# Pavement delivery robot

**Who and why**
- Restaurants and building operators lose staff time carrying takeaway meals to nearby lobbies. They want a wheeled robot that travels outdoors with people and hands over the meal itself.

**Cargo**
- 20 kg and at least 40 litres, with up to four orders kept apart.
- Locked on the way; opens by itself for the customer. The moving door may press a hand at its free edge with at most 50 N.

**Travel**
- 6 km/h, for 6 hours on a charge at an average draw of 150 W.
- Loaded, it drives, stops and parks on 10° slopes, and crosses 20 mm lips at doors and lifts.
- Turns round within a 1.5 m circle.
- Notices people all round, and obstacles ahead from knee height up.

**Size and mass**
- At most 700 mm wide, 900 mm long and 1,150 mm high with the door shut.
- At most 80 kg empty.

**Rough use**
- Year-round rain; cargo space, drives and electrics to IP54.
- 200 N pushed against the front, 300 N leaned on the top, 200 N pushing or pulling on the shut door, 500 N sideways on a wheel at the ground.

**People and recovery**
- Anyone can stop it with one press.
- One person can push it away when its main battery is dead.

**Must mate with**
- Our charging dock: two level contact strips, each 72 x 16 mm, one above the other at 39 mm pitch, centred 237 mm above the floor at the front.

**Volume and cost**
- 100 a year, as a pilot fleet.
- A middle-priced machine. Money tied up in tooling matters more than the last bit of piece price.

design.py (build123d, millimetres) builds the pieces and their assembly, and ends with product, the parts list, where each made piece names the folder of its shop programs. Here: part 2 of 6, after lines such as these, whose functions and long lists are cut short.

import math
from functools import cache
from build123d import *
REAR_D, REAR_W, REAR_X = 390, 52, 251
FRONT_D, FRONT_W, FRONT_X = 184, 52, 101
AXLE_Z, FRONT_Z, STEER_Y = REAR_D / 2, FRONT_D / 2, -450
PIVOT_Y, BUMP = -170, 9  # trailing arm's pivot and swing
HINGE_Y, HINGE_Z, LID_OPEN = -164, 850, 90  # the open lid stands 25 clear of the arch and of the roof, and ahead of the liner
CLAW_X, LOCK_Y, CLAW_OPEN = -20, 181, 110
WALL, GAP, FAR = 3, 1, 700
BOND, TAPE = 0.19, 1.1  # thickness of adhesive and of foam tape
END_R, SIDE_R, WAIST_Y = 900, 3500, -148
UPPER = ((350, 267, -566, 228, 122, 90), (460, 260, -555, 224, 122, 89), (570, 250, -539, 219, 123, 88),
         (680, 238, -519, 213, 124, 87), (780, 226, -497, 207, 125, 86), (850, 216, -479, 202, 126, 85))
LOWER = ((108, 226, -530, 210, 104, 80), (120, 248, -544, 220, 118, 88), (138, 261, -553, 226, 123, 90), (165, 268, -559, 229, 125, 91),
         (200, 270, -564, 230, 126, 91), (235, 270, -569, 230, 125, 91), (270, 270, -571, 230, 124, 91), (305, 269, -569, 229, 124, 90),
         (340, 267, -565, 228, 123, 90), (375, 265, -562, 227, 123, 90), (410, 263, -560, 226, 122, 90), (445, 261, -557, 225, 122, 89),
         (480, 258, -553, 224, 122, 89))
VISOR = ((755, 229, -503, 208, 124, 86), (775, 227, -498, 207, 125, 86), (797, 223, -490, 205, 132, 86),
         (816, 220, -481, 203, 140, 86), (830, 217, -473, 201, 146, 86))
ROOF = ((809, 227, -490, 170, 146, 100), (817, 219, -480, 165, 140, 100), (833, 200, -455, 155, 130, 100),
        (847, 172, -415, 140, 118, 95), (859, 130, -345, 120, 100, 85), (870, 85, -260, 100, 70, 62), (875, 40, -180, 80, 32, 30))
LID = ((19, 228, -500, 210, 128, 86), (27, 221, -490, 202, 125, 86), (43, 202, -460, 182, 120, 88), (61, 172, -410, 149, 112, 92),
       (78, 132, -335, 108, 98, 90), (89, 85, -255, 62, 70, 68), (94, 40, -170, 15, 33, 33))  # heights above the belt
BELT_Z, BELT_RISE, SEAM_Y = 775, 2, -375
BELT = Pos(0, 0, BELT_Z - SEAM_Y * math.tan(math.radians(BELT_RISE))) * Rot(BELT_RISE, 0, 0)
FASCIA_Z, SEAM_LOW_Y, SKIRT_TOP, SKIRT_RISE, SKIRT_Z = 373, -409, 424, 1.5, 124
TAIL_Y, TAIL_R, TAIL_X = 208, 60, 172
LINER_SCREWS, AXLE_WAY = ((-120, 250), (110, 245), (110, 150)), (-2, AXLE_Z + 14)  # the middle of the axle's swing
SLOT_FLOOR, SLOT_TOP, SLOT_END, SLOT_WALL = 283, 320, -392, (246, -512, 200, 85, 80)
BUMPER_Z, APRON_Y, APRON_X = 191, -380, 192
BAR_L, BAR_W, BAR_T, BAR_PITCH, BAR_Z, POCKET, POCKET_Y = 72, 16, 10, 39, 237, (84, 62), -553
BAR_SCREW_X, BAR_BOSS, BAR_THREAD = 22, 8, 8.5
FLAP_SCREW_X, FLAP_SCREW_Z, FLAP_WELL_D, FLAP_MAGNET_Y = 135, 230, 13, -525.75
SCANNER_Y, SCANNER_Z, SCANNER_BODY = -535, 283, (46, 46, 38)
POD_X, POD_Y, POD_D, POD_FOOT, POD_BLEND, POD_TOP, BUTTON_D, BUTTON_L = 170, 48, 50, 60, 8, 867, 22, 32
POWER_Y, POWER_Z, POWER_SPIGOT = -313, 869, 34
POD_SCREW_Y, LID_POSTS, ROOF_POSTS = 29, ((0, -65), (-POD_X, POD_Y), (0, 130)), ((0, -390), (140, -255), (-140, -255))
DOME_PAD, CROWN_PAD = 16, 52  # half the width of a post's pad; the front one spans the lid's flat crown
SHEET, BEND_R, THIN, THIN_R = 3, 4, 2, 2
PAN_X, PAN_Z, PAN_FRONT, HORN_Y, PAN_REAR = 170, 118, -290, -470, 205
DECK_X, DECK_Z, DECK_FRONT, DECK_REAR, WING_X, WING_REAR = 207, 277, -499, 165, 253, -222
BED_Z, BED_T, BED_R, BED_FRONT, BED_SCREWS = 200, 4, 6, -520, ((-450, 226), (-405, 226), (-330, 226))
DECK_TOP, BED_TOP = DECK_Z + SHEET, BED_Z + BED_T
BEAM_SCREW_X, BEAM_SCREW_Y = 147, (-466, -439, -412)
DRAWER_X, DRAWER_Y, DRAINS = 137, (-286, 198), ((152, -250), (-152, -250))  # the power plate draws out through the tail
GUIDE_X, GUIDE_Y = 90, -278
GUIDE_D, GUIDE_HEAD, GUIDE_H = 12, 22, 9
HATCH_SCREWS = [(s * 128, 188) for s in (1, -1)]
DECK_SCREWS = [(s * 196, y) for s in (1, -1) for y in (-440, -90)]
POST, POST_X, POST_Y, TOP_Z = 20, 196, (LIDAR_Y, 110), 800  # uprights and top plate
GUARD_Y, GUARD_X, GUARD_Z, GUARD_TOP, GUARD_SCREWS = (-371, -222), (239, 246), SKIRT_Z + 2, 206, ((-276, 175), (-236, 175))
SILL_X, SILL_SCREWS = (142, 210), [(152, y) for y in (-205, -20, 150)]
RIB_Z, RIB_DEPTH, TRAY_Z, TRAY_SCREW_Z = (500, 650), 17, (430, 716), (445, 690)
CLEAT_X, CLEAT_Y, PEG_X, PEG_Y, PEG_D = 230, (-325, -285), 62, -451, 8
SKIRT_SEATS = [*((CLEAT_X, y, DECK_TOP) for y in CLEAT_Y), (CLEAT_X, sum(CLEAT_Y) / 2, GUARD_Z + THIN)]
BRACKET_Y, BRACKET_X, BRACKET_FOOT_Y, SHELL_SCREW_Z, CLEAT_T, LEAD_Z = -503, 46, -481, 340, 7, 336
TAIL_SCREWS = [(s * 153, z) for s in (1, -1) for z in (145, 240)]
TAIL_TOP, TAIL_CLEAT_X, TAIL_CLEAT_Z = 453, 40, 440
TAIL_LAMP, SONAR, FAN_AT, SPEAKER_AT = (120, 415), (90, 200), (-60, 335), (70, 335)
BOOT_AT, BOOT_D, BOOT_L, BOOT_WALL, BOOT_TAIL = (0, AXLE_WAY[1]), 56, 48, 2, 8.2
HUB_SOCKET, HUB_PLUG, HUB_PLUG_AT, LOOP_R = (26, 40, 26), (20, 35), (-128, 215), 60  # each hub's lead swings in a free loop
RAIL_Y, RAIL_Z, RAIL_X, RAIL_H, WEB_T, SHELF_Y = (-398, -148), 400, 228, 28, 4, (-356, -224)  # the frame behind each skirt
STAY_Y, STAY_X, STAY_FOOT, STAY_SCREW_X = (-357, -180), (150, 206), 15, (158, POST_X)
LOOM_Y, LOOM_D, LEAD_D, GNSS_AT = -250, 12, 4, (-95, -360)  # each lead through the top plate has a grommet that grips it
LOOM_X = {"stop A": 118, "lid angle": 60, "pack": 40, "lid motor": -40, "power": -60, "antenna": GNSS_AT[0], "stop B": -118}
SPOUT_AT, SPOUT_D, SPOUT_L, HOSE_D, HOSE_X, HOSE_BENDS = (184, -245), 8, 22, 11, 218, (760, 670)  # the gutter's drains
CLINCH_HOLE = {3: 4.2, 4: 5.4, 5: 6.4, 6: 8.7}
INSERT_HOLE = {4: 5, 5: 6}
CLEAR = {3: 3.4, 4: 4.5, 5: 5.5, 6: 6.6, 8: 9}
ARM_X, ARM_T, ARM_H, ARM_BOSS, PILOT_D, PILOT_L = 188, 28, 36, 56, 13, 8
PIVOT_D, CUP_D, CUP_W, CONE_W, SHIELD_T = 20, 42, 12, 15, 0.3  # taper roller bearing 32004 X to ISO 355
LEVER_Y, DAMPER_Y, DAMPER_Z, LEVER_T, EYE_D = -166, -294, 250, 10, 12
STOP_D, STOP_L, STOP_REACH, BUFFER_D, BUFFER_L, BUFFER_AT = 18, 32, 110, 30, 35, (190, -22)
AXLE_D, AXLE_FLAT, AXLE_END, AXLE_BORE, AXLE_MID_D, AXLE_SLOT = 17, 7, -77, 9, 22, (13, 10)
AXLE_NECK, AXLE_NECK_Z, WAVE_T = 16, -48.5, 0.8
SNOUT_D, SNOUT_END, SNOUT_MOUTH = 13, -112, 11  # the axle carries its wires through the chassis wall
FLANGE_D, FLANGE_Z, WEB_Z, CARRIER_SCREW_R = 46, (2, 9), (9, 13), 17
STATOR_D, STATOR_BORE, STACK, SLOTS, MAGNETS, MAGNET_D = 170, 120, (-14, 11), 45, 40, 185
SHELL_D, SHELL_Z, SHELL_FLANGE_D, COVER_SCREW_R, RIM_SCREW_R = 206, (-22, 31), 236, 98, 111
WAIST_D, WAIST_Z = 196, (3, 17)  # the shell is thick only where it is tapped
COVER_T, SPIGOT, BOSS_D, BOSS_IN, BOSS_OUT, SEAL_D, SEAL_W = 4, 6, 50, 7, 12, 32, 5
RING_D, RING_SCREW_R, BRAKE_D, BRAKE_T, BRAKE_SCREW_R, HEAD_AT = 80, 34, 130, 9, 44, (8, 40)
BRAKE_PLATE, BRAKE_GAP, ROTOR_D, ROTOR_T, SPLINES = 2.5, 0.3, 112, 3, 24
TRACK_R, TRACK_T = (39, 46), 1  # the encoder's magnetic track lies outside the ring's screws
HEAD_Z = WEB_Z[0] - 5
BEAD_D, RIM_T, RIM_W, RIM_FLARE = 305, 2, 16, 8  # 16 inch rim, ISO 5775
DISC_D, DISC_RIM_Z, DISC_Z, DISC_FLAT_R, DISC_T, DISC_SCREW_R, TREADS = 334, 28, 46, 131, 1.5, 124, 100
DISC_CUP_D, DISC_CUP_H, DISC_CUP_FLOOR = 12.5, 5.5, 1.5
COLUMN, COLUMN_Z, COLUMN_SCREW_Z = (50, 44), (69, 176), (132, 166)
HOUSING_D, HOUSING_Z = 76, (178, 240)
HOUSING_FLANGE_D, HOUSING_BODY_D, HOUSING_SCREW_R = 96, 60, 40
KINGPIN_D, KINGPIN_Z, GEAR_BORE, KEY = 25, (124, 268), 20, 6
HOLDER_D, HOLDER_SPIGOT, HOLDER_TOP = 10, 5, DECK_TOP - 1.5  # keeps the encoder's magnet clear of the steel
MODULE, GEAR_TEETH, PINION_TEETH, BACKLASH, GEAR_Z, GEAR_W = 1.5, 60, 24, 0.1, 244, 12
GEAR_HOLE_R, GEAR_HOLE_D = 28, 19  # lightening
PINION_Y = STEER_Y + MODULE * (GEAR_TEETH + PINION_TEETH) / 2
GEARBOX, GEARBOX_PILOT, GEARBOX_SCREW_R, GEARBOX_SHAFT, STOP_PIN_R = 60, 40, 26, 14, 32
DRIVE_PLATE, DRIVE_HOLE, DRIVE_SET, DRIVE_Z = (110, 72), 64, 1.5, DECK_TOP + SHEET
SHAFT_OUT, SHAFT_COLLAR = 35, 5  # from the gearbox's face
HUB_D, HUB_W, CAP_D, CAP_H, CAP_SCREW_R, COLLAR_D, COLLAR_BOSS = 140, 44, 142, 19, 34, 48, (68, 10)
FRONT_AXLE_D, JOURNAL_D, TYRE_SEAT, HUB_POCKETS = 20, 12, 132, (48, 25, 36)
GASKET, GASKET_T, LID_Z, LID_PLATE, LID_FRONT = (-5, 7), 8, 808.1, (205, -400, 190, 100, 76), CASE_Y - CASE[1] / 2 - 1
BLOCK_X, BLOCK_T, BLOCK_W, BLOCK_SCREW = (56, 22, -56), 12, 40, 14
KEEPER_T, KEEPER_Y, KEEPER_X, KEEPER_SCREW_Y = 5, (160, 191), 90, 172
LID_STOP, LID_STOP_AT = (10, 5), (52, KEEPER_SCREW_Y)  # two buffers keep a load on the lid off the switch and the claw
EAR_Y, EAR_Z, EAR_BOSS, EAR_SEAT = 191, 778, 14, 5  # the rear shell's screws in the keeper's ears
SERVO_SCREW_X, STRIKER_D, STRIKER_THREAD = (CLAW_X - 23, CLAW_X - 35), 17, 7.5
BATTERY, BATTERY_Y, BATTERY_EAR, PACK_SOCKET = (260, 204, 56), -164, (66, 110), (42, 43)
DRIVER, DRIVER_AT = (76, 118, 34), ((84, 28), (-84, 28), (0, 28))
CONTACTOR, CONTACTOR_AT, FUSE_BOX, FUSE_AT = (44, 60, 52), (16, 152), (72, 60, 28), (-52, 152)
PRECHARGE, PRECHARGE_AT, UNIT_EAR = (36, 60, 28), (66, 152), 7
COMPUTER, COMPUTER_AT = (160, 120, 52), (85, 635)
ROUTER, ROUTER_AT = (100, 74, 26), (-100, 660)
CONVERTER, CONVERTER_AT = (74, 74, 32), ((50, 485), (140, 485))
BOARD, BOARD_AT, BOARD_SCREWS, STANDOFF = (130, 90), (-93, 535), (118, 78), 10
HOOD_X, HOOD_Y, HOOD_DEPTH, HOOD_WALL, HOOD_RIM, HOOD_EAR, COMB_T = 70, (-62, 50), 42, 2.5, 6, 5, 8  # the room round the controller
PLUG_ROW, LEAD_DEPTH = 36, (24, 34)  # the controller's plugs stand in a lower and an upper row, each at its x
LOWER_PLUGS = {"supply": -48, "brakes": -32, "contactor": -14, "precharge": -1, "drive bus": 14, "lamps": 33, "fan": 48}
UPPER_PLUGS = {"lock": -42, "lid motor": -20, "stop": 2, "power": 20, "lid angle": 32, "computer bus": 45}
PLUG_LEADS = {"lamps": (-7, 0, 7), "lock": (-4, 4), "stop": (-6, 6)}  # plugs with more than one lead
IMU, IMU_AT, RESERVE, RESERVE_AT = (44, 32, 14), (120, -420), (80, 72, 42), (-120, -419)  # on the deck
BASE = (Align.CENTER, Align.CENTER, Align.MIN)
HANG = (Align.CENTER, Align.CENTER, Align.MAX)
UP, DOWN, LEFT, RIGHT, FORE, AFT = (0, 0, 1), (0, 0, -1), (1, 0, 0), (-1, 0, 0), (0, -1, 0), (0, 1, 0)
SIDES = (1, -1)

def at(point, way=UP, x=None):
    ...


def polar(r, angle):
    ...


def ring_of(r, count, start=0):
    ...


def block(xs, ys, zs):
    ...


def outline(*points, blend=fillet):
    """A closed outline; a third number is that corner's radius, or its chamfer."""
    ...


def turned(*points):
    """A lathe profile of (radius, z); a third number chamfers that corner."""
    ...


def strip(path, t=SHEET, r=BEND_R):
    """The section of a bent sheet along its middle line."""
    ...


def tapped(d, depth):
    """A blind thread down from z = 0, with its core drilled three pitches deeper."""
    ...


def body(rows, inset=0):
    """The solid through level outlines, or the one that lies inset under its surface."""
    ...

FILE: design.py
def make_shell_rib(end):
    """An angle, bonded inside a side shell; its two ears lie on the outer end face of the front (-1) or rear (1) upright."""
    face, top = POST_Y[end > 0] + end * POST / 2, LID_Z if end > 0 else RIB_Z[1] + 60
    web = sorted((face, face + end * WALL))
    with BuildPart() as room:
        add(body(UPPER, WALL + 2.5))
        add([block((POST_X - 8, FAR), web, (z - 11, z + 11)) for z in RIB_Z], mode=Mode.SUBTRACT)
        add(block((POST_X - 8, FAR), web, (0, TOP_Z - 2)) - body(UPPER, WALL + RIB_DEPTH), mode=Mode.SUBTRACT)
    with BuildPart() as rib:
        add(body(UPPER, WALL + BOND))
        add(block((0, FAR), sorted((face + end * WALL, face - end * 15)), (RIB_Z[0] - 20, top)), mode=Mode.INTERSECT)
        add(room.part, mode=Mode.SUBTRACT)
        with BuildSketch(Plane.XZ.offset(-face)):  # slots, to set the seams
            with Locations(*[(POST_X, z) for z in RIB_Z]):
                SlotCenterToCenter(3, CLEAR[5] + 0.5)
        extrude(amount=WALL + 1, both=True, mode=Mode.SUBTRACT)
    return rib.part


def make_band_strap():
    """Bonded across the seam of a side shell and its band; it fits either flank."""
    with BuildPart() as strap:
        add(body(UPPER, WALL + BOND))
        add(block((0, FAR), (WAIST_Y - 30, WAIST_Y + 30), (BELT_Z - 12, TOP_Z - 1)), mode=Mode.INTERSECT)
        add(body(UPPER, WALL + 2.5), mode=Mode.SUBTRACT)
    return strap.part


def make_front_strap():
    """Bonded inside the front shell's corner; the front band lies on the half that stands out."""
    xs, ys, lap = (PEG_X + 12, FAR), (-FAR, SEAM_Y - 12), 16
    with BuildPart() as strap:
        add(body(UPPER, WALL + BOND) & block(xs, ys, (BELT_Z - lap, BELT_Z)))
        add(body(VISOR, WALL + BOND) & block(xs, ys, (BELT_Z, BELT_Z + lap)))
        add(body(VISOR, 2 * WALL + BOND), mode=Mode.SUBTRACT)
    return strap.part


def make_tape(rows, patch):
    """Foam tape inside a formed panel; it takes up the scatter of the sheet's free side."""
    with BuildPart() as tape:
        add(body(rows, WALL))
        add(patch, mode=Mode.INTERSECT)
        add(body(rows, WALL + TAPE), mode=Mode.SUBTRACT)
    return tape.part


def skirt_patch():
    """The face of a skirt's frame: a top rail, a rail at the deck and a stile."""
    y, h = sum(CLEAT_Y) / 2, RAIL_H / 2
    with BuildPart() as patch:
        with BuildSketch(Plane.YZ):
            for (y0, y1), (z0, z1) in ((RAIL_Y, (RAIL_Z - h, RAIL_Z + h)), (SHELF_Y, (DECK_TOP - h, DECK_TOP + h)), ((y - h, y + h), (GUARD_Z + THIN, RAIL_Z))):
                add(outline((y0, z0), (y1, z0), (y1, z1), (y0, z1)))
        extrude(amount=FAR)
    return patch.part


def dome_patch(x, y, z, w=DOME_PAD):
    return block((x - w, x + w), (y - 26, y + 26), (z + 20, z + 100))


def make_skirt_cleat():
    """A ribbed frame behind the skirt. It is screwed to the deck and the splash guard, and its top rail bears on two stays."""
    y, h, foot = sum(CLEAT_Y) / 2, WEB_T / 2, GUARD_Z + THIN
    with BuildPart() as webs:
        with BuildSketch(Plane.XZ.offset(-y)):  # the stile, notched for the deck
            add(outline((RAIL_X, foot), (FAR, foot), (FAR, RAIL_Z), (RAIL_X, RAIL_Z), (RAIL_X, DECK_TOP), (WING_X + 0.5, DECK_TOP),
                        (WING_X + 0.5, DECK_Z - GAP), (RAIL_X, DECK_Z - GAP)))
        extrude(amount=h, both=True)
        add(block((RAIL_X, FAR), RAIL_Y, (RAIL_Z - h, RAIL_Z + h)))
        add(block((CLEAT_X + 6, FAR), SHELF_Y, (DECK_TOP, DECK_TOP + WALL)))
        add([block((RAIL_X, RAIL_X + WEB_T), (v - 10, v + 10), (RAIL_Z - 8, RAIL_Z + 8)) for v in STAY_Y])
        add([block((x - 6, FAR), (v - 5.5, v + 5.5), (z, z + 12)) for x, v, z in SKIRT_SEATS])
    with BuildPart() as cleat:
        add(body(LOWER, WALL + TAPE))
        add(skirt_patch(), mode=Mode.INTERSECT)
        add(body(LOWER, WALL + TAPE + 2.5) - webs.part, mode=Mode.SUBTRACT)
        with Locations(*SKIRT_SEATS):
            Cylinder(INSERT_HOLE[5] / 2, 13, align=BASE, mode=Mode.SUBTRACT)
    return cleat.part


def make_front_cleat():
    """Bonded low in the front shell; two gussets reach back, and their ears hang down on to the scanner bracket."""
    z, w, low, ear = FASCIA_Z + 3, BRACKET_X + 45, SHELL_SCREW_Z - 9, BRACKET_Y - CLEAT_T
    with BuildPart() as room:
        add(body(UPPER, WALL + 3.5))
        with BuildSketch(*[Plane.YZ.offset(s * BRACKET_X) for s in SIDES]):
            Polygon((-FAR, z), (BRACKET_Y, z), (BRACKET_Y, z + 10), (POCKET_Y, z + 60), (-FAR, z + 60))
        extrude(amount=8, both=True, mode=Mode.SUBTRACT)
    with BuildPart() as cleat:
        add(body(UPPER, WALL + BOND))
        add(block((-w, w), (-FAR, BRACKET_Y), (z, z + 75)), mode=Mode.INTERSECT)
        add(room.part, mode=Mode.SUBTRACT)
        with BuildSketch(*[Plane.YZ.offset(s * BRACKET_X) for s in SIDES]):
            Polygon((ear, low), (BRACKET_Y, low), (BRACKET_Y, z), (ear - 20, z), (ear, SHELL_SCREW_Z + 9))
        extrude(amount=8, both=True)
        with Locations(*[at((s * BRACKET_X, BRACKET_Y, SHELL_SCREW_Z), FORE) for s in SIDES]):
            Hole(CLEAR[5] / 2, CLEAT_T + 1)
    return cleat.part


def make_tail_cleat():
    """Bonded low in the rear shell; the tail cover's upper screws go into it, and its shelf shuts the slot between the two."""
    w, z = TAIL_CLEAT_X + 8, TAIL_TOP + 3
    with BuildPart() as cleat:
        add(body(UPPER, WALL + BOND))
        add(block((-w, w), (PAN_REAR - 1, FAR), (z, z + 25)), mode=Mode.INTERSECT)
        add(body(UPPER, WALL + 2.5), mode=Mode.SUBTRACT)
        add(block((18 - TAIL_X, TAIL_X - 18), (PAN_REAR - 2, FAR), (TAIL_TOP + GAP, z + 0.5)) & body(UPPER, WALL + 0.6))
        for s in SIDES:
            x = s * TAIL_CLEAT_X
            add(block((x - 6, x + 6), (PAN_REAR - 11, PAN_REAR), (TAIL_CLEAT_Z - 7, z + 14)))
            add(block((x - 6, x + 6), (PAN_REAR, FAR), (z, z + 14)) & body(UPPER, WALL + 1))
        with Locations(*[at((s * TAIL_CLEAT_X, PAN_REAR, TAIL_CLEAT_Z), AFT) for s in SIDES]):
            Hole(INSERT_HOLE[5] / 2, 12)
    return cleat.part


def make_rear_cleat():
    """Bonded behind the rear shell and its band; two bosses come through the shell and are screwed to the lock keeper."""
    w, seats = KEEPER_X + EAR_BOSS, [at((s * KEEPER_X, EAR_Y, EAR_Z), AFT) for s in SIDES]
    with BuildPart() as bosses:
        with Locations(*seats):
            Cylinder(EAR_BOSS / 2, 30, align=BASE)
        add(body(UPPER, 0.5), mode=Mode.INTERSECT)
    with BuildPart() as cleat:
        add(body(UPPER, WALL + BOND))
        add(block((-w, w), (DECK_REAR, FAR), (EAR_Z - EAR_BOSS, LID_Z - 2)), mode=Mode.INTERSECT)
        add(body(UPPER, WALL + 2.5), mode=Mode.SUBTRACT)
        add(bosses.part)
        with Locations(*[seat * Pos(0, 0, 20) for seat in seats]):
            CounterBoreHole(CLEAR[5] / 2, 5.1, 20 - EAR_SEAT)
    return cleat.part


def make_dome_post(rows, place, x, y, z, bond=BOND, w=DOME_PAD):
    """Stands on a plate at height z and is bonded under the roof or the lid."""
    with BuildPart() as post:
        add(place * body(rows, WALL + bond))
        add(dome_patch(x, y, z, w), mode=Mode.INTERSECT)
        add(place * body(rows, WALL + bond + 2.5), mode=Mode.SUBTRACT)
        with BuildSketch(Plane.XY.offset(z)):
            with Locations((x, y)):
                Circle(6)
                Rectangle(WALL, 40)
        stem = extrude(amount=100, mode=Mode.PRIVATE)
        add(stem - (block((-FAR, FAR), (-FAR, FAR), (z + 20, 2 * FAR)) - place * body(rows, WALL + bond + 1)))
        with Locations((x, y, z)):
            Hole(INSERT_HOLE[5] / 2, 12)
    return post.part


def make_pod():
    """Rises through the lid, blends into it and carries the stop button."""
    seat, z, r = BELT * Pos(POD_X, POD_Y, 0), LID_Z + THIN, POD_D / 2
    top = POD_TOP - seat.position.Z
    with BuildPart() as pod:
        add(BELT * body(LID) & seat * Solid.make_cylinder(POD_FOOT / 2, 100))
        add(BELT * body(LID, WALL + BOND) & seat * Solid.make_cylinder(POD_FOOT / 2 + 6, 100))
        add(BELT * body(LID, WALL + 2.5), mode=Mode.SUBTRACT)
        with BuildSketch(Plane(seat * Plane.XZ.location)):
            add(outline((0, 10), (r, 10), (r, top - 28, 40), (r - 7, top, 5), (0, top)))
        revolve(axis=Axis(seat.position, Plane(seat).z_dir))
        fillet(max(Wire.combine(pod.edges(Select.NEW)), key=lambda wire: wire.bounding_box().max.Z).edges(), POD_BLEND)
        with Locations(*[(POD_X - 6, POD_Y + s * POD_SCREW_Y, z) for s in SIDES]):
            Box(11, 14, 14, align=BASE)
            Hole(INSERT_HOLE[4] / 2, 11)
        add(block((-FAR, FAR), (-FAR, FAR), (0, z)), mode=Mode.SUBTRACT)
        with Locations(seat):
            Cylinder(r - 8, top - WALL, align=BASE, mode=Mode.SUBTRACT)
            Cylinder(BUTTON_D / 2 + 0.2, 100, align=BASE, mode=Mode.SUBTRACT)
        with Locations(at((POD_X - r, POD_Y, z + 3), LEFT)):  # the leads' way
            Hole(5, 10)
    return pod.part


def make_button_boss():
    """Bonded on the roof; it levels the seat of the power button."""
    r, z = POWER_SPIGOT / 2, POWER_Z
    with BuildPart() as boss:
        with Locations((0, POWER_Y, z)):
            Cone(r + 10, r - 2, 12, align=HANG)
        add(body(ROOF, -0.05), mode=Mode.SUBTRACT)
        with Locations((0, POWER_Y, z - 2.5)):
            Cylinder(r, 9, align=HANG)
        with Locations((0, POWER_Y, z - WALL)):
            Cylinder(r - 2, 12, align=HANG, mode=Mode.SUBTRACT)
            Hole(BUTTON_D / 2 + 0.2)
    return boss.part


def make_charging_bar():
    """Its bosses pass through the nose, so that the screws clamp metal only."""
    with BuildPart() as bar:
        with BuildSketch():
            SlotOverall(BAR_L, BAR_W)
        extrude(amount=BAR_T)
        chamfer(bar.edges().group_by(Axis.Z)[-1], 1)
        with Locations(*[at((s * BAR_SCREW_X, 0, -WALL), DOWN) for s in SIDES]):
            Cylinder(BAR_BOSS / 2, WALL, align=HANG)
            add(tapped(4, BAR_THREAD), mode=Mode.SUBTRACT)
    return bar.part


# ======== Rear wheel and hub motor
def make_rear_tyre():
    """Drawn free: the rim's two flares squeeze it by a millimetre."""
    r, w, bead = REAR_D / 2, REAR_W / 2, BEAD_D / 2 - 0.5
    with BuildPart() as tyre:
        with BuildSketch(Plane.XZ):
            add(outline((bead, -RIM_W - 1), (bead + 9, -w), (r, -w, 22), (r, w, 22), (bead + 9, w), (bead, RIM_W + 1)))
            with Locations(*[(r, s * 7) for s in SIDES]):
                Rectangle(7, 2.5, mode=Mode.SUBTRACT)
            with Locations(*[(DISC_D / 2 + 4, s * w) for s in SIDES]):  # the sidewall's ring
                Rectangle(1.6, 1.6)
        revolve(axis=Axis.Z)
        with BuildSketch(Plane.XZ):
            for s in SIDES:
                add(outline((r + 2, s * 10), (r - 4.5, s * 10), (r - 9, s * (w - 8)), (r - 20, s * (w + 1)), (r + 2, s * (w + 1))))
        groove = extrude(amount=2, both=True, mode=Mode.PRIVATE)
        with PolarLocations(0, TREADS):
            add(groove, mode=Mode.SUBTRACT)
        with Locations(*[at((x, y, s * (w - 7)), (0, 0, s)) for x, y in ring_of(r - 10, TREADS, 180 / TREADS) for s in SIDES]):  # a dimple in each block
            Cylinder(1.5, 8, align=BASE, mode=Mode.SUBTRACT)
    return tyre.part


def rim_line(t):
    """The rim half's section, t under its tyre side."""
    r = BEAD_D / 2 - t
    return [(SHELL_D / 2 + 0.2, t), (r, t), (r, RIM_W + t * 0.41), (r + RIM_FLARE + t * 0.29, RIM_W + RIM_FLARE + t * 0.71)]


def make_rim_half():
    with BuildPart() as rim:
        with BuildSketch(Plane.XZ):
            add(strip(rim_line(RIM_T / 2), RIM_T, 4))
        revolve(axis=Axis.Z)
        with Locations(*ring_of(RIM_SCREW_R, 6)):
            Hole(CLEAR[6] / 2)
        with Locations(*ring_of(DISC_SCREW_R, 6, 30)):
            Hole(CLEAR[5] / 2)
    return rim.part


def disc_line(t):
    """The disc's section, t under its face."""
    return [(0, DISC_Z - t), (DISC_FLAT_R + 10 - t * 0.3, DISC_Z - t), (DISC_D / 2 - t * 0.57, DISC_RIM_Z + 1 - t * 0.82)]


def make_wheel_disc():
    with BuildPart() as disc:
        with BuildSketch(Plane.XZ):
            add(strip(disc_line(DISC_T / 2), DISC_T, 36))
        revolve(axis=Axis.Z)
        with Locations(*ring_of(DISC_SCREW_R, 3, 90)):
            Hole(DISC_CUP_D / 2)
    return disc.part


def make_disc_cup():
    """Pressed into the disc, whose face is z = 0; the screw's head lies sunk in it."""
    r, floor = DISC_CUP_D / 2 + 0.03, DISC_CUP_FLOOR - DISC_CUP_H
    with BuildPart() as cup:
        with BuildSketch(Plane.XZ):
            add(turned((0, -DISC_CUP_H), (r, -DISC_CUP_H, 0.5), (r, 0), (7, 0), (7, 0.5), (0, 0.5)))
        revolve(axis=Axis.Z)
        CounterBoreHole(CLEAR[5] / 2, 5, -floor)
    return cup.part


def make_disc_post():
    length = DISC_Z - DISC_CUP_H - RIM_T
    with BuildPart() as post:
        with BuildSketch(Plane.XZ):
            add(turned((0, 0), (5, 0, 0.5), (5, length, 0.5), (0, length)))
        revolve(axis=Axis.Z)
        with Locations(Pos(0, 0, length), at((0, 0, 0), DOWN)):
            add(tapped(5, 12), mode=Mode.SUBTRACT)
    return post.part


BEARING_Z = (SHELL_Z[0] + BOSS_IN, SHELL_Z[1] - BOSS_IN - WAVE_T)  # the axle's two shoulders; a wave washer lies on the outer one
SLOT_Z, BORE_END = (BEARING_Z[0] + FLANGE_Z[0]) / 2, FLANGE_Z[0] - 2


def make_axle():
    """The bearings' standing inner rings slide on, and the seal's lip passes over the neck and its flat without touching."""
    r, neck, mid, end = AXLE_D / 2 - 0.01, AXLE_NECK / 2 - 0.02, AXLE_MID_D / 2, BEARING_Z[1] + WAVE_T + 12
    with BuildPart() as axle:
        with BuildSketch(Plane.XZ):
            add(turned((0, SNOUT_END), (SNOUT_D / 2, SNOUT_END, 0.5), (SNOUT_D / 2, AXLE_END), (neck, AXLE_END, 1),
                       (neck, AXLE_NECK_Z), (r, AXLE_NECK_Z + 2), (r, BEARING_Z[0]),
                       (mid, BEARING_Z[0]), (mid, FLANGE_Z[0]), (FLANGE_D / 2, FLANGE_Z[0], 0.5),
                       (FLANGE_D / 2, FLANGE_Z[1], 0.5), (mid - 0.02, FLANGE_Z[1]), (mid - 0.02, BEARING_Z[1], 0.5), (r, BEARING_Z[1]), (r, end, 1), (0, end)))
        revolve(axis=Axis.Z)
        with Locations(at((0, 0, SNOUT_END), DOWN)):
            CounterSinkHole(AXLE_BORE / 2, SNOUT_MOUTH / 2, BORE_END - SNOUT_END, 90)
        add(block((-r, r), (-r - 1, -AXLE_FLAT), (AXLE_END, ARM_X + ARM_T / 2 - REAR_X)), mode=Mode.SUBTRACT)  # the clamp's flat
        with BuildSketch(Plane.XZ):  # the cable comes out opposite the flat
            with Locations((0, SLOT_Z)):
                SlotOverall(*AXLE_SLOT, rotation=90)
        extrude(amount=-mid - 1, mode=Mode.SUBTRACT)
        with Locations(*ring_of(CARRIER_SCREW_R, 4, 45)):
            Hole(2.5)
    return axle.part


def make_axle_grommet():
    """Lines the cable slot; the bore behind it is potted once the wires are in."""
    with BuildPart() as grommet:
        with BuildSketch(Plane.XZ.offset(-AXLE_MID_D / 2)):
            with Locations((0, SLOT_Z)):
                SlotOverall(*AXLE_SLOT, rotation=90)
                SlotOverall(AXLE_SLOT[0] - 2, AXLE_SLOT[1] - 2, rotation=90, mode=Mode.SUBTRACT)
        extrude(amount=6)
    return grommet.part


def make_stator_carrier():
    r = STATOR_BORE / 2 - 0.03
    with BuildPart() as carrier:
        with BuildSketch(Plane.XZ):
            add(turned((AXLE_MID_D / 2, WEB_Z[0], 0.5), (r - 4, WEB_Z[0]), (r - 4, STACK[0]), (r, STACK[0], 1), (r, STACK[1]), (r + 2, STACK[1]),
                       (r + 2, WEB_Z[1]), (AXLE_MID_D / 2, WEB_Z[1])))
        revolve(axis=Axis.Z)
        for d, points in carrier_holes():
            with Locations(*points):
                Hole(d / 2)
    return carrier.part


def carrier_holes():
    """For the axle's screws, the brake's screws, the encoder head (tapped) and the brake's lead."""
    return [(CLEAR[5], ring_of(CARRIER_SCREW_R, 4, 45)), (CLEAR[4], ring_of(BRAKE_SCREW_R, 3, 90)),
            (3, [(s * HEAD_AT[0], -HEAD_AT[1]) for s in SIDES]), (8, [polar(BRAKE_SCREW_R, 45)])]


def make_stator():
    with BuildPart() as stator:
        with BuildSketch(Plane.XY.offset(STACK[0])):
            Circle(STATOR_D / 2)
            Circle(STATOR_BORE / 2, mode=Mode.SUBTRACT)
            with PolarLocations(STATOR_D / 2, SLOTS):
                Rectangle(38, 2.5, mode=Mode.SUBTRACT)
        extrude(amount=STACK[1] - STACK[0])
        with PolarLocations(STATOR_D / 2 - 11, SLOTS, 180 / SLOTS):  # one coil a tooth
            with Locations((0, 0, sum(STACK) / 2)):
                Box(15, 8.4, STACK[1] - STACK[0] + 11)
    return stator.part


def make_magnet_ring():
    with BuildPart() as ring:
        with BuildSketch(Plane.XY.offset(STACK[0])):
            Circle(MAGNET_D / 2 - 0.03)
            Circle(STATOR_D / 2 + 0.7, mode=Mode.SUBTRACT)
            with PolarLocations(STATOR_D / 2, MAGNETS):
                Rectangle(7, 1.5, mode=Mode.SUBTRACT)
        extrude(amount=STACK[1] - STACK[0])
    return ring.part


def make_motor_shell():
    bore, r, (z0, z1) = MAGNET_D / 2, SHELL_D / 2, SHELL_Z
    with BuildPart() as shell:
        with BuildSketch(Plane.XZ):
            add(turned((bore, z0, 1), (r, z0, 0.5), (r, -RIM_T - 8), (SHELL_FLANGE_D / 2, -RIM_T - 8, 0.5), (SHELL_FLANGE_D / 2, -RIM_T, 0.5), (r, -RIM_T),
                       (r, WAIST_Z[0]), *[(WAIST_D / 2, z) for z in WAIST_Z], (r, WAIST_Z[1]),
                       (r, z1, 1), (bore, z1, 1), (bore, STACK[1] + 3), (bore - 2, STACK[1] + 3), (bore - 2, STACK[1]), (bore, STACK[1])))
        revolve(axis=Axis.Z)
        with Locations(*ring_of(RIM_SCREW_R, 6)):
            Hole(3)
        with Locations(*[at((x, y, z), way) for x, y in ring_of(COVER_SCREW_R, 6, 30) for z, way in ((z0, DOWN), (z1, UP))]):
            add(tapped(4, 10), mode=Mode.SUBTRACT)
    return shell.part


ORING_Z, ORING_GROOVE = -SPIGOT / 2, (1.55, 2.6)  # depth and width, for a cord of 2


def make_motor_cover():
    """z = 0 lies on the shell's end, and +z points away from the motor."""
    spigot, boss, seat, (deep, wide) = MAGNET_D / 2 - 0.03, BOSS_D / 2, 12 - BOSS_IN, ORING_GROOVE
    bore = 39.98 / 2  # N7 for a 6203
    with BuildPart() as cover:
        with BuildSketch(Plane.XZ):
            add(turned((bore, -BOSS_IN, 0.5), (boss, -BOSS_IN), (boss, 0), (spigot - 6, 0), (spigot - 6, -SPIGOT), (spigot, -SPIGOT, 0.5), (spigot, ORING_Z - wide / 2),
                       (spigot - deep, ORING_Z - wide / 2), (spigot - deep, ORING_Z + wide / 2), (spigot, ORING_Z + wide / 2), (spigot, 0), (SHELL_D / 2, 0),
                       (SHELL_D / 2, COVER_T, 0.5), (boss, COVER_T), (boss, BOSS_OUT, 1), (AXLE_D / 2 + 1.5, BOSS_OUT), (AXLE_D / 2 + 1.5, seat + SEAL_W),
                       (SEAL_D / 2, seat + SEAL_W), (SEAL_D / 2, seat, 0.4), (bore, seat)))
        revolve(axis=Axis.Z)
        with Locations(*ring_of(COVER_SCREW_R, 6, 30), *ring_of(RING_SCREW_R, 3, 90)):
            Hole(CLEAR[4] / 2)
    return cover.part


def make_ring(outer, bore, height, holes=(), d=0):
    """A plain bought ring on z = 0, with tapped holes."""
    with BuildPart() as ring:
        with BuildSketch():
            Circle(outer / 2)
            if bore:
                Circle(bore / 2, mode=Mode.SUBTRACT)
            if holes:
                with Locations(*holes):
                    Circle(d / 2, mode=Mode.SUBTRACT)
        extrude(amount=height)
    return ring.part


ROTOR_Z = WEB_Z[1] + BRAKE_T + BRAKE_PLATE + BRAKE_GAP / 2


def make_brake_body():
    """Magnet body, armature (drawn lifted) and counter plate on six bushes: the springs' 900 N stay inside the brake."""
    with BuildPart() as brake:
        add(make_ring(BRAKE_D, BOSS_D + 2, BRAKE_T, carrier_holes()[1][1], 4))
        with Locations(*[(0, 0, BRAKE_T + z) for z in (0, BRAKE_PLATE + ROTOR_T + BRAKE_GAP)]):
            add(make_ring(BRAKE_D - 1, RING_D + 4, BRAKE_PLATE))
        with Locations(*[(x, y, BRAKE_T + BRAKE_PLATE) for x, y in ring_of(BRAKE_D / 2 - 4.5, 6)]):
            Cylinder(3, ROTOR_T + BRAKE_GAP, align=BASE)
    return brake.part


def splines(play=0):
    with BuildSketch() as sketch:
        Circle(RING_D / 2 - 2 + play)
        with PolarLocations(RING_D / 2 - 2, SPLINES):
            Rectangle(4 + 2 * play, 5 + 2 * play)
    return sketch.sketch


def make_brake_disc():
    """Lined on both faces; it floats on the hub's splines."""
    with BuildPart() as disc:
        with BuildSketch(Plane.XY.offset(ROTOR_Z)):
            Circle(ROTOR_D / 2)
            add(splines(0.05), mode=Mode.SUBTRACT)
        extrude(amount=ROTOR_T)
    return disc.part


def make_brake_hub():
    with BuildPart() as hub:
        extrude(splines(), amount=BOSS_IN + 1, dir=DOWN)
        Hole(BOSS_D / 2 + 0.05)
        with Locations(*ring_of(RING_SCREW_R, 3, 90)):
            Hole(2)
    return hub.part


def make_encoder_ring():
    """A carrier with an unbroken magnetic track on its rim; the screws lie inside the track."""
    with BuildPart() as ring:
        add(make_ring(2 * TRACK_R[1], BOSS_D + 0.1, SPIGOT, ring_of(RING_SCREW_R, 3, 90), 4))
        with Locations((0, 0, -TRACK_T)):
            add(make_ring(2 * TRACK_R[1], 2 * TRACK_R[0], TRACK_T))
    return ring.part


def make_encoder_head():
    with BuildPart() as head:
        add(block((-13, 13), (-HEAD_AT[1] - 6, -HEAD_AT[1] + 6), (HEAD_Z, WEB_Z[0])))
        add(block((-4.5, 4.5), (-TRACK_R[1], -TRACK_R[0]), (SHELL_Z[0] + SPIGOT + TRACK_T + 1, HEAD_Z)))
        with Locations(*carrier_holes()[2][1]):
            Hole(CLEAR[3] / 2)
    return head.part


# ======== Front wheels and steering
def make_front_tyre():
    """Stretched on the hub, between its flange and the cap."""
    r, w, seat = FRONT_D / 2, FRONT_W / 2, TYRE_SEAT / 2 - 0.5
    with BuildPart() as tyre:
        with BuildSketch(Plane.XZ):
            add(outline((seat, -HUB_W / 2 + 3), (HUB_D / 2 + 4, -HUB_W / 2 + 3), (HUB_D / 2 + 4, -w, 2), (r, -w, 15), (r, w, 15),
                        (CAP_D / 2 + 1, w, 2), (CAP_D / 2 + 1, HUB_W / 2), (seat, HUB_W / 2)))
            with Locations(*[(r - drop, s * z) for s in SIDES for z, drop in ((4, 0), (11, 0), (18, 1.7))]):
                Rectangle(4, 1.6, mode=Mode.SUBTRACT)
        revolve(axis=Axis.Z)
    return tyre.part


def make_front_hub():
    w, bore = HUB_W / 2, 27.91 / 2  # press fit for a 6001
    with BuildPart() as hub:
        with BuildSketch(Plane.XZ):
            add(turned((bore, -w, 0.5), (HUB_D / 2 + 3.5, -w, 0.5), (HUB_D / 2 + 3.5, -w + 3), (TYRE_SEAT / 2, -w + 3), (TYRE_SEAT / 2, w, 1.5), (bore, w, 0.5),
                       (bore, w - 8), (11.5, w - 8), (11.5, -w + 8), (bore, -w + 8)))
        revolve(axis=Axis.Z)
        with Locations(*[(x, y, w) for x, y in ring_of(CAP_SCREW_R, 3, 45)]):
            Hole(1.55, 16)
        with Locations(*[(x, y, w) for x, y in ring_of(HUB_POCKETS[0], 6, 15)]):  # lightening
            Hole(HUB_POCKETS[1] / 2, HUB_POCKETS[2])
    return hub.part


def make_wheel_cap():
    r = CAP_D / 2
    crown = (r * r + (CAP_H - 4) ** 2) / (2 * (CAP_H - 4))
    with BuildPart() as dome:
        with BuildSketch(Plane.XZ):
            with BuildLine():
                Polyline((0, CAP_H), (0, 0), (r, 0), (r, 4))
                RadiusArc((r, 4), (0, CAP_H), -crown)
            make_face()
        revolve(axis=Axis.Z)
    with BuildPart() as room:
        add(Pos(0, 0, -2) * dome.part)
        Cylinder(r - 2, 3 * CAP_H, mode=Mode.INTERSECT)
        with Locations(*ring_of(CAP_SCREW_R, 3, 45)):
            Cylinder(6, 3 * CAP_H, mode=Mode.SUBTRACT)
    with BuildPart() as cap:
        add(dome.part)
        add(room.part, mode=Mode.SUBTRACT)
        with Locations(*[(x, y, CAP_H) for x, y in ring_of(CAP_SCREW_R, 3, 45)]):
            CounterBoreHole(2.1, 4.1, CAP_H - WALL)
    return cap.part


def make_column():
    with BuildPart() as column:
        with BuildSketch(Plane.XY.offset(COLUMN_Z[0])):
            RectangleRounded(*COLUMN, 6)
        extrude(amount=COLUMN_Z[1] - COLUMN_Z[0])
        with Locations((0, 0, COLUMN_Z[1])):
            Hole(KINGPIN_D / 2, COLUMN_Z[1] - KINGPIN_Z[0] + 3)
        with Locations(at((0, 0, FRONT_Z), LEFT)):
            Hole(FRONT_AXLE_D / 2)
        with Locations(*[at((0, -COLUMN[1] / 2, z), FORE) for z in COLUMN_SCREW_Z]):
            Hole(CLEAR[6] / 2, COLUMN[1] / 2 - 8)
        with Locations(*[at((0, 0, z), LEFT) for z in COLUMN_SCREW_Z]):  # set screws take up the kingpin's play
            Hole(3)
        with Locations((0, 0, COLUMN_Z[0])):  # the axle's set screw
            Hole(4, FRONT_Z - COLUMN_Z[0] - 6)
    return column.part


HUB_IN, HUB_OUT = FRONT_X - HUB_W / 2, FRONT_X + HUB_W / 2

def make_front_axle():
    r, journal = FRONT_AXLE_D / 2 - 0.02, JOURNAL_D / 2
    with BuildPart() as axle:
        with BuildSketch(Plane.XZ):
            half = [(r, HUB_IN - 3, 1), (8, HUB_IN - 3), (8, HUB_IN), (journal, HUB_IN), (journal, HUB_OUT - 0.3, 0.5), (0, HUB_OUT - 0.3)]
            add(turned(*half, *[(p[0], -p[1], *p[2:]) for p in half[::-1]]))
        revolve(axis=Axis.Z)
        with Locations(*[at((0, 0, s * (HUB_OUT - 0.3)), (0, 0, s)) for s in SIDES]):
            add(tapped(6, 14), mode=Mode.SUBTRACT)
        add(block((-r, r), (-r - 1, -r + 1), (-6, 6)), mode=Mode.SUBTRACT)  # the set screw's flat
    return axle.part


def make_sleeve(bore, *steps):
    """A turned sleeve on z = 0; each step is a diameter and the height at which it ends."""
    heights = [0, *(z for _, z in steps)]
    outside = [p for (d, _), a, b in zip(steps, heights, heights[1:]) for p in ((d / 2, a), (d / 2, b))]
    with BuildPart() as sleeve:
        with BuildSketch(Plane.XZ):
            add(turned((bore / 2, 0), (*outside[0], 0.4), *outside[1:-1], (*outside[-1], 0.4), (bore / 2, heights[-1])))
        revolve(axis=Axis.Z)
    return sleeve.part


def make_axle_collar():
    return make_sleeve(FRONT_AXLE_D - 0.12, COLLAR_BOSS, (COLLAR_D, HUB_IN - COLUMN[0] / 2 - 3))


def make_bearing_spacer():
    return make_sleeve(JOURNAL_D + 0.2, (16, HUB_W - 16))


def make_kingpin_spacer():
    """Takes the nut's pull past the balls."""
    return make_sleeve(KINGPIN_D + 0.2, (30, HOUSING_Z[1] - HOUSING_Z[0] - 25))


def make_kingpin_housing():
    (z0, z1), bore = HOUSING_Z, 46.98 / 2  # N7 for a 6005
    with BuildPart() as housing:
        with BuildSketch(Plane.XZ):
            add(turned((bore, z0, 0.5), (HOUSING_D / 2, z0, 2), (HOUSING_D / 2, BED_Z - 10), (HOUSING_FLANGE_D / 2, BED_Z - 10, 0.5), (HOUSING_FLANGE_D / 2, BED_Z),
                       (HOUSING_BODY_D / 2, BED_Z), (HOUSING_BODY_D / 2, z1, 1), (bore, z1, 0.5), (bore, z1 - 12), (21, z1 - 12), (21, z0 + 13), (bore, z0 + 13)))
        revolve(axis=Axis.Z)
        with Locations(*[(x, y, BED_Z) for x, y in ring_of(HOUSING_SCREW_R, 4, 45)]):
            Hole(3, 10)
    return housing.part


NUT_Z, KEY_Z = GEAR_Z + GEAR_W, (HOUSING_Z[1] + 1, GEAR_Z + GEAR_W - 4)


def make_kingpin():
    r, (z0, z1), seat = KINGPIN_D / 2, KINGPIN_Z, HOUSING_Z[1] - 0.5
    with BuildPart() as pin:
        with BuildSketch(Plane.XZ):
            add(turned((0, z0), (r - 0.02, z0, 1), (r - 0.02, COLUMN_Z[1]), (16, COLUMN_Z[1]), (16, HOUSING_Z[0] + 1), (r, HOUSING_Z[0] + 1), (r, seat, 0.5),
                       (GEAR_BORE / 2 - 0.01, seat), (GEAR_BORE / 2 - 0.01, NUT_Z - 3, 0.4), (6.8, NUT_Z - 3), (6.8, NUT_Z), (8, NUT_Z), (8, z1, 1), (0, z1)))
        revolve(axis=Axis.Z)
        with Locations((0, 0, z1)):  # for the magnet holder
            Hole(3.05, HOLDER_SPIGOT + 0.5)
        with Locations(*[at((0, 0, z), FORE) for z in COLUMN_SCREW_Z]):
            Hole(3)
        with BuildSketch(Plane.XZ.offset(GEAR_BORE / 2 - 3.5)):  # keyway to DIN 6885
            with Locations((0, sum(KEY_Z) / 2)):
                SlotOverall(KEY_Z[1] - KEY_Z[0], KEY, rotation=90)
        extrude(amount=5, mode=Mode.SUBTRACT)
    return pin.part


def make_magnet_holder():
    """z = 0 lies on the kingpin's end."""
    r, top = HOLDER_D / 2, HOLDER_TOP - KINGPIN_Z[1]
    with BuildPart() as holder:
        with BuildSketch(Plane.XZ):
            add(turned((0, -HOLDER_SPIGOT), (3, -HOLDER_SPIGOT, 0.4), (3, 0), (r, 0), (r, top, 0.5), (3.05, top), (3.05, top - 3), (0, top - 3)))
        revolve(axis=Axis.Z)
    return holder.part


def make_key():
    with BuildPart() as key:
        with BuildSketch():
            SlotOverall(KEY_Z[1] - KEY_Z[0] - 0.1, KEY - 0.02)
        extrude(amount=KEY)
    return key.part


def teeth(count):
    """An involute wheel of 20 degrees with a tooth on +x."""
    pitch = MODULE * count / 2
    base, tip, root = pitch * math.cos(math.radians(20)), pitch + MODULE, pitch - 1.25 * MODULE
    roll = lambda r: math.degrees(math.tan(a := math.acos(min(base / r, 1))) - a)
    half = lambda r: 90 / count - math.degrees(BACKLASH / 2 / pitch) + roll(pitch) - roll(r)
    radii = (root, (max(base, root) + tip) / 2, tip)
    with BuildSketch() as wheel:
        with BuildLine():
            for k in range(count):
                a = k * 360 / count
                rise = ThreePointArc(*[polar(r, a - half(r)) for r in radii])
                fall = ThreePointArc(*[polar(r, a + half(r)) for r in radii[::-1]])
                Line(rise @ 1, fall @ 0)
                Line(fall @ 1, polar(root, a + 360 / count - half(root)))
        make_face()
    return wheel.sketch


def make_steering_gear():
    """Its keyway and stop pin lie on +x."""
    with BuildPart() as gear:
        with BuildSketch(Plane.XY.offset(GEAR_Z)):
            add(teeth(GEAR_TEETH))
        extrude(amount=GEAR_W)
        with Locations((0, 0, HOUSING_Z[1])):
            Cylinder(16, GEAR_Z - HOUSING_Z[1], align=BASE)
        Hole(GEAR_BORE / 2, FAR)
        add(block((0, GEAR_BORE / 2 + 2.8), (-KEY / 2, KEY / 2), (0, FAR)), mode=Mode.SUBTRACT)
        with Locations((STOP_PIN_R, 0)):
            Hole(4 - 0.01, FAR)
        with Locations(*ring_of(GEAR_HOLE_R, 6)[1:]):
            Hole(GEAR_HOLE_D / 2, FAR)
    return gear.part


PINION_HUB, PINION_SCREW_Z = DRIVE_Z - SHAFT_COLLAR - GEAR_Z - GEAR_W - 1, GEAR_Z + GEAR_W + 10


def make_pinion():
    with BuildPart() as pinion:
        with BuildSketch(Plane.XY.offset(GEAR_Z - 1)):
            add(teeth(PINION_TEETH))
        extrude(amount=GEAR_W + 2)
        with Locations((0, 0, GEAR_Z + GEAR_W + 1)):
            Cylinder(15, PINION_HUB, align=BASE)
        Hole(GEARBOX_SHAFT / 2, FAR)
        add(block((0, GEARBOX_SHAFT / 2 + 2.3), (-2.5, 2.5), (0, FAR)), mode=Mode.SUBTRACT)
        with Locations(at((15, 0, PINION_SCREW_Z), LEFT)):
            Hole(2.5, 8)
    return pinion.part


# ======== Chassis
def drill(d, points, way=UP, depth=SHEET + 1):
    """Holes through a sheet whose face holds the points."""
    with Locations(*[at(p, way) for p in points]):
        Hole(d / 2, depth)


def paired(points):
    return [(s * x, y, z) for s in SIDES for x, y, z in points]


DROOP_STOP = (PIVOT_Y + STOP_REACH, AXLE_Z - (ARM_H + STOP_D) / 2)
PIVOT, DAMPER_EYE = (PIVOT_Y, AXLE_Z), (DAMPER_Y, DAMPER_Z)
FLOOR, DRAWER_Z, INSIDE = PAN_Z + SHEET, PAN_Z + 2 * SHEET, PAN_X - SHEET
UPRIGHTS = [(s * POST_X, y) for s in SIDES for y in POST_Y]


def feet(size):
    """A bought unit's two fixing holes, about its middle."""
    return [(0, s * (size[1] / 2 - 7)) for s in SIDES]


def ears(size):
    """The holes in a bought unit's two ears."""
    return [(0, s * (size[1] / 2 + UNIT_EAR)) for s in SIDES]


def spread(places, holes):
    return [(x + u, y + v) for x, y in places for u, v in holes]


POWER_STUDS = spread(DRIVER_AT, ears(DRIVER)) + spread([CONTACTOR_AT], ears(CONTACTOR)) + spread([FUSE_AT], ears(FUSE_BOX)) + spread([PRECHARGE_AT], ears(PRECHARGE))
BATTERY_HOLES = [(s * BATTERY_EAR[0], t * BATTERY_EAR[1]) for s in SIDES for t in SIDES]
BATTERY_STUDS = spread([(0, BATTERY_Y)], BATTERY_HOLES)
TRAY_SCREWS = spread([COMPUTER_AT], ears(COMPUTER)) + spread([ROUTER_AT], ears(ROUTER)) + spread(CONVERTER_AT, ears(CONVERTER))
RESERVE_SCREWS = spread([RESERVE_AT], ears(RESERVE))
HOOD_SCREWS = [(s * (HOOD_X + 2 * HOOD_RIM), y) for s in SIDES for y in (HOOD_Y[0] + 16, HOOD_Y[1] - 16)]
COMB_HOLES = [(x + u, depth) for row, depth in zip((LOWER_PLUGS, UPPER_PLUGS), LEAD_DEPTH) for name, x in row.items() for u in PLUG_LEADS.get(name, [0])]
BEAM_SCREWS = [(s * BEAM_SCREW_X, y) for s in SIDES for y in BEAM_SCREW_Y]
STAY_INNER, STAY_OUTER = [[(s * x, y + s * STAY_FOOT) for s in SIDES for y in STAY_Y] for x in STAY_SCREW_X]
CONNECTOR_SCREWS = spread([HUB_PLUG_AT], feet(HUB_SOCKET))
LOOM_HOLES = [(x, LOOM_Y) for x in LOOM_X.values()]
BOARD_HOLES = [(s * BOARD_SCREWS[0] / 2, t * BOARD_SCREWS[1] / 2) for s in SIDES for t in SIDES]
GEARBOX_SCREWS = spread([(0, PINION_Y)], ring_of(GEARBOX_SCREW_R, 4, 45))
HOUSING_SCREWS = spread([(0, STEER_Y)], ring_of(HOUSING_SCREW_R, 4, 45))
SENSOR_SCREWS = [(s * 12, STEER_Y) for s in SIDES] + spread([IMU_AT], feet(IMU))
SCANNER_SCREWS, SCANNER_TOP = [(s * 16, SCANNER_Y) for s in SIDES], SLOT_TOP + WALL + SCANNER_BODY[2]
BLOCK_SCREWS = [(x, HINGE_Y + s * BLOCK_SCREW) for x in BLOCK_X for s in SIDES]
LOCK_SCREWS, KEEPER_SCREWS = [(x, LOCK_Y) for x in SERVO_SCREW_X], [(s * KEEPER_X, KEEPER_SCREW_Y) for s in SIDES]
LID_STOPS = [(s * LID_STOP_AT[0], LID_STOP_AT[1]) for s in SIDES]
GNSS, FAN, SPEAKER = (56, 56, 16), (60, 60, 20), (54, 54, 22)
CORNERS = lambda size: [(s * (size[0] / 2 - 5), t * (size[1] / 2 - 5)) for s in SIDES for t in SIDES]
VENT_SCREWS = spread([FAN_AT], CORNERS(FAN)) + spread([SPEAKER_AT], CORNERS(SPEAKER))


def make_pan():
    """A hat section whose walls run on over the front wheels."""
    x, top, low, turn = PAN_X - SHEET / 2, DECK_Z - SHEET / 2, PAN_Z + SHEET / 2, PAN_REAR - SHEET - BEND_R
    with BuildPart() as pan:
        with BuildSketch(Plane.XZ.offset(-HORN_Y)):
            add(strip([(-DECK_X, top), (-x, top), (-x, low), (x, low), (x, top), (DECK_X, top)]))
        extrude(amount=turn - HORN_Y, dir=AFT)
        with BuildSketch(Plane.YZ):
            add(outline((-FAR, 0), (PAN_FRONT, 0), (PAN_FRONT, BED_Z, 6), (-FAR, BED_Z)))
            add(outline((DECK_REAR - 15, FAR), (DECK_REAR - 15, DECK_Z - 15, 4), (FAR, DECK_Z - 15), (FAR, FAR)))
        extrude(amount=FAR, both=True, mode=Mode.SUBTRACT)
        with BuildSketch(Plane.XY.offset(PAN_Z + 12)):
            add([strip([(s * x, turn - 10), (s * x, PAN_REAR - SHEET / 2), (s * (PAN_X - 30), PAN_REAR - SHEET / 2)]) for s in SIDES])
        extrude(amount=DECK_Z - PAN_Z - 31, dir=UP)
        for d, points in ((PIVOT_D, [PIVOT]), (PILOT_D, [DAMPER_EYE]), (BOOT_D, [BOOT_AT]), (CLEAR[4], CONNECTOR_SCREWS), (CLEAR[8], [DROOP_STOP]),
                          (CLEAR[6], BED_SCREWS), (CLINCH_HOLE[5], LINER_SCREWS + GUARD_SCREWS)):
            drill(d, paired([(PAN_X, y, z) for y, z in points]), LEFT)
        drill(CLINCH_HOLE[5], [(x, PAN_REAR, z) for x, z in TAIL_SCREWS], AFT)
        drill(CLINCH_HOLE[5], [(*p, DECK_Z) for p in DECK_SCREWS + STAY_OUTER])
        drill(CLEAR[5], [(*p, DECK_Z) for p in UPRIGHTS])
        drill(CLEAR[8], paired([(*BUFFER_AT, DECK_Z)]) + [(*p, FLOOR) for p in DRAINS])
        drill(CLEAR[6], paired([(GUIDE_X, GUIDE_Y, FLOOR)]))
        drill(CLINCH_HOLE[5], paired([(*p, FLOOR) for p in SILL_SCREWS]) + [(*p, FLOOR) for p in HATCH_SCREWS])
    return pan.part


def make_power_plate():
    """A drawer with the battery, drivers, contactor and fuses, wired on the bench. Two forks in its front edge run on to the guides."""
    front, rear, w = *DRAWER_Y, GUIDE_D / 2 + 0.3
    with BuildPart() as plate:
        with BuildSketch(Plane.XY.offset(FLOOR)):
            with Locations((0, (front + rear) / 2)):
                RectangleRounded(2 * DRAWER_X, rear - front, 6)
            with Locations((0, BATTERY_Y)):
                RectangleRounded(BATTERY[0] - 40, BATTERY[1] - 30, 20, mode=Mode.SUBTRACT)
            with Locations(*[(s * GUIDE_X, 0) for s in SIDES]):
                add(outline((-w - 6, front - 1), (w + 6, front - 1), (w, front + 5), (w, GUIDE_Y + w, 6), (-w, GUIDE_Y + w, 6), (-w, front + 5)), mode=Mode.SUBTRACT)
        extrude(amount=SHEET)
        for d, points in ((CLEAR[5], HATCH_SCREWS), (4, POWER_STUDS), (5, BATTERY_STUDS)):
            drill(d, [(*p, DRAWER_Z) for p in points])
    return plate.part


def make_drawer_guide():
    """Its head holds the drawer's front end down."""
    neck, head, z = GUIDE_D / 2, GUIDE_HEAD / 2, SHEET + 0.3
    with BuildPart() as guide:
        with BuildSketch(Plane.XZ):
            add(turned((3, 0), (neck, 0, 0.3), (neck, z), (head, z, 1.5), (head, GUIDE_H, 0.5), (3, GUIDE_H)))
        revolve(axis=Axis.Z)
    return guide.part


def make_splash_guard():
    """Walls the front wheel well and closes the floor between the pan and the skirt."""
    x, z = PAN_X + THIN / 2, GUARD_Z + THIN / 2
    with BuildPart() as guard:
        with BuildSketch(Plane.XZ.offset(-GUARD_Y[0])):
            add(strip([(x, GUARD_TOP), (x, z), (GUARD_X[1], z)], THIN, THIN_R))
        extrude(amount=GUARD_Y[1] - GUARD_Y[0], dir=AFT)
        with BuildSketch():
            add(outline((0, GUARD_Y[0]), (GUARD_X[0], GUARD_Y[0], 6), (GUARD_X[1], GUARD_Y[1], 6), (0, GUARD_Y[1])))
        extrude(amount=FAR, dir=UP, mode=Mode.INTERSECT)
        with BuildSketch(Plane.XY.offset(z + 6)):  # a flange behind the nose's apron
            front = GUARD_Y[0] - THIN_R - THIN / 2
            add(strip([(x, GUARD_Y[0] + 10), (x, front), (APRON_X + 8, front)], THIN, THIN_R))
        extrude(amount=GUARD_TOP - z - 6, dir=UP)
        drill(CLEAR[5], [(PAN_X + THIN, y, z) for y, z in GUARD_SCREWS], LEFT)
        drill(11, [(CLEAT_X, y, z) for y in CLEAT_Y])  # the driver's way to the skirt's screws
        drill(CLEAR[5], SKIRT_SEATS[-1:])
        drill(HOSE_D + 0.5, [(HOSE_X, SPOUT_AT[1], z)])
    return guard.part


def make_skirt_stay():
    """Stands on the deck, astride the pan's wall, and takes a push on the skirt's top rail."""
    (x0, x1), z, tip = STAY_X, DECK_TOP + SHEET / 2, RAIL_X - 0.3
    root = DECK_TOP + 2 * SHEET + BEND_R
    with BuildPart() as stay:
        with BuildSketch(Plane.YZ.offset(x0)):
            add(strip([(STAY_FOOT + 9, z), (0, z), (0, RAIL_Z + 8)]))
        extrude(amount=tip - x0, dir=LEFT)
        with BuildSketch(Plane.XZ):
            add(outline((x0, root), (x0, DECK_Z), (x1, DECK_Z), (x1, root), (tip, RAIL_Z - 8), (tip, RAIL_Z + 8, 2), (tip - 12, RAIL_Z + 8, 6)))
        extrude(amount=FAR, both=True, mode=Mode.INTERSECT)
        drill(CLEAR[5], [(x, STAY_FOOT, DECK_TOP) for x in STAY_SCREW_X])
    return stay.part


def make_sill():
    """Closes the trailing arm's slot from below; turned over, it fits the other side."""
    (x0, x1), y0, y1 = SILL_X, GUARD_Y[1], PAN_REAR - 3
    with BuildPart() as sill:
        with BuildSketch():
            add(outline((x0, y0, 5), (x1 + 33, y0, 5), (x1 + 33, y0 + 14, 5), (x1, y0 + 40, 20), (x1, y1, TAIL_R - 5), (x0, y1, 5)))
            with Locations(*SILL_SCREWS):
                Circle(CLEAR[5] / 2, mode=Mode.SUBTRACT)
        extrude(amount=THIN / 2, both=True)
    return sill.part


def make_steering_bed():
    """Carries the kingpin, roofs the front wheel well and closes the pan."""
    x, z, top, back = INSIDE - BED_T / 2, BED_Z + BED_T / 2, BED_Z + 45, PAN_FRONT - 0.5 - BED_T / 2
    wall, front = [(back - BED_T - BED_R, z), (back, z), (back, PAN_Z + 0.5)], BED_FRONT + BED_T / 2
    with BuildPart() as bed:
        with BuildSketch(Plane.XZ.offset(-HORN_Y)):
            add(strip([(-x, top), (-x, z), (x, z), (x, top)], BED_T, BED_R))
        extrude(amount=wall[0][0] - BED_T - HORN_Y, dir=AFT)
        for path, w in (([(front, top), (front, z), wall[0]], INSIDE - BED_T - BED_R - 1), (wall, INSIDE - 0.5)):
            with BuildSketch(Plane.YZ):
                add(strip(path, BED_T, BED_R))
            extrude(amount=w, both=True)
        drill(HOUSING_BODY_D + 0.3, [(0, STEER_Y, BED_TOP)], UP, BED_T)
        drill(CLEAR[6], [(*p, BED_TOP) for p in HOUSING_SCREWS + BEAM_SCREWS], UP, BED_T)
        drill(CLINCH_HOLE[6], paired([(INSIDE, y, z) for y, z in BED_SCREWS]), LEFT, BED_T)
        drill(CLINCH_HOLE[5], paired([(FLAP_SCREW_X, BED_FRONT, FLAP_SCREW_Z)]), FORE, BED_T)
    return bed.part
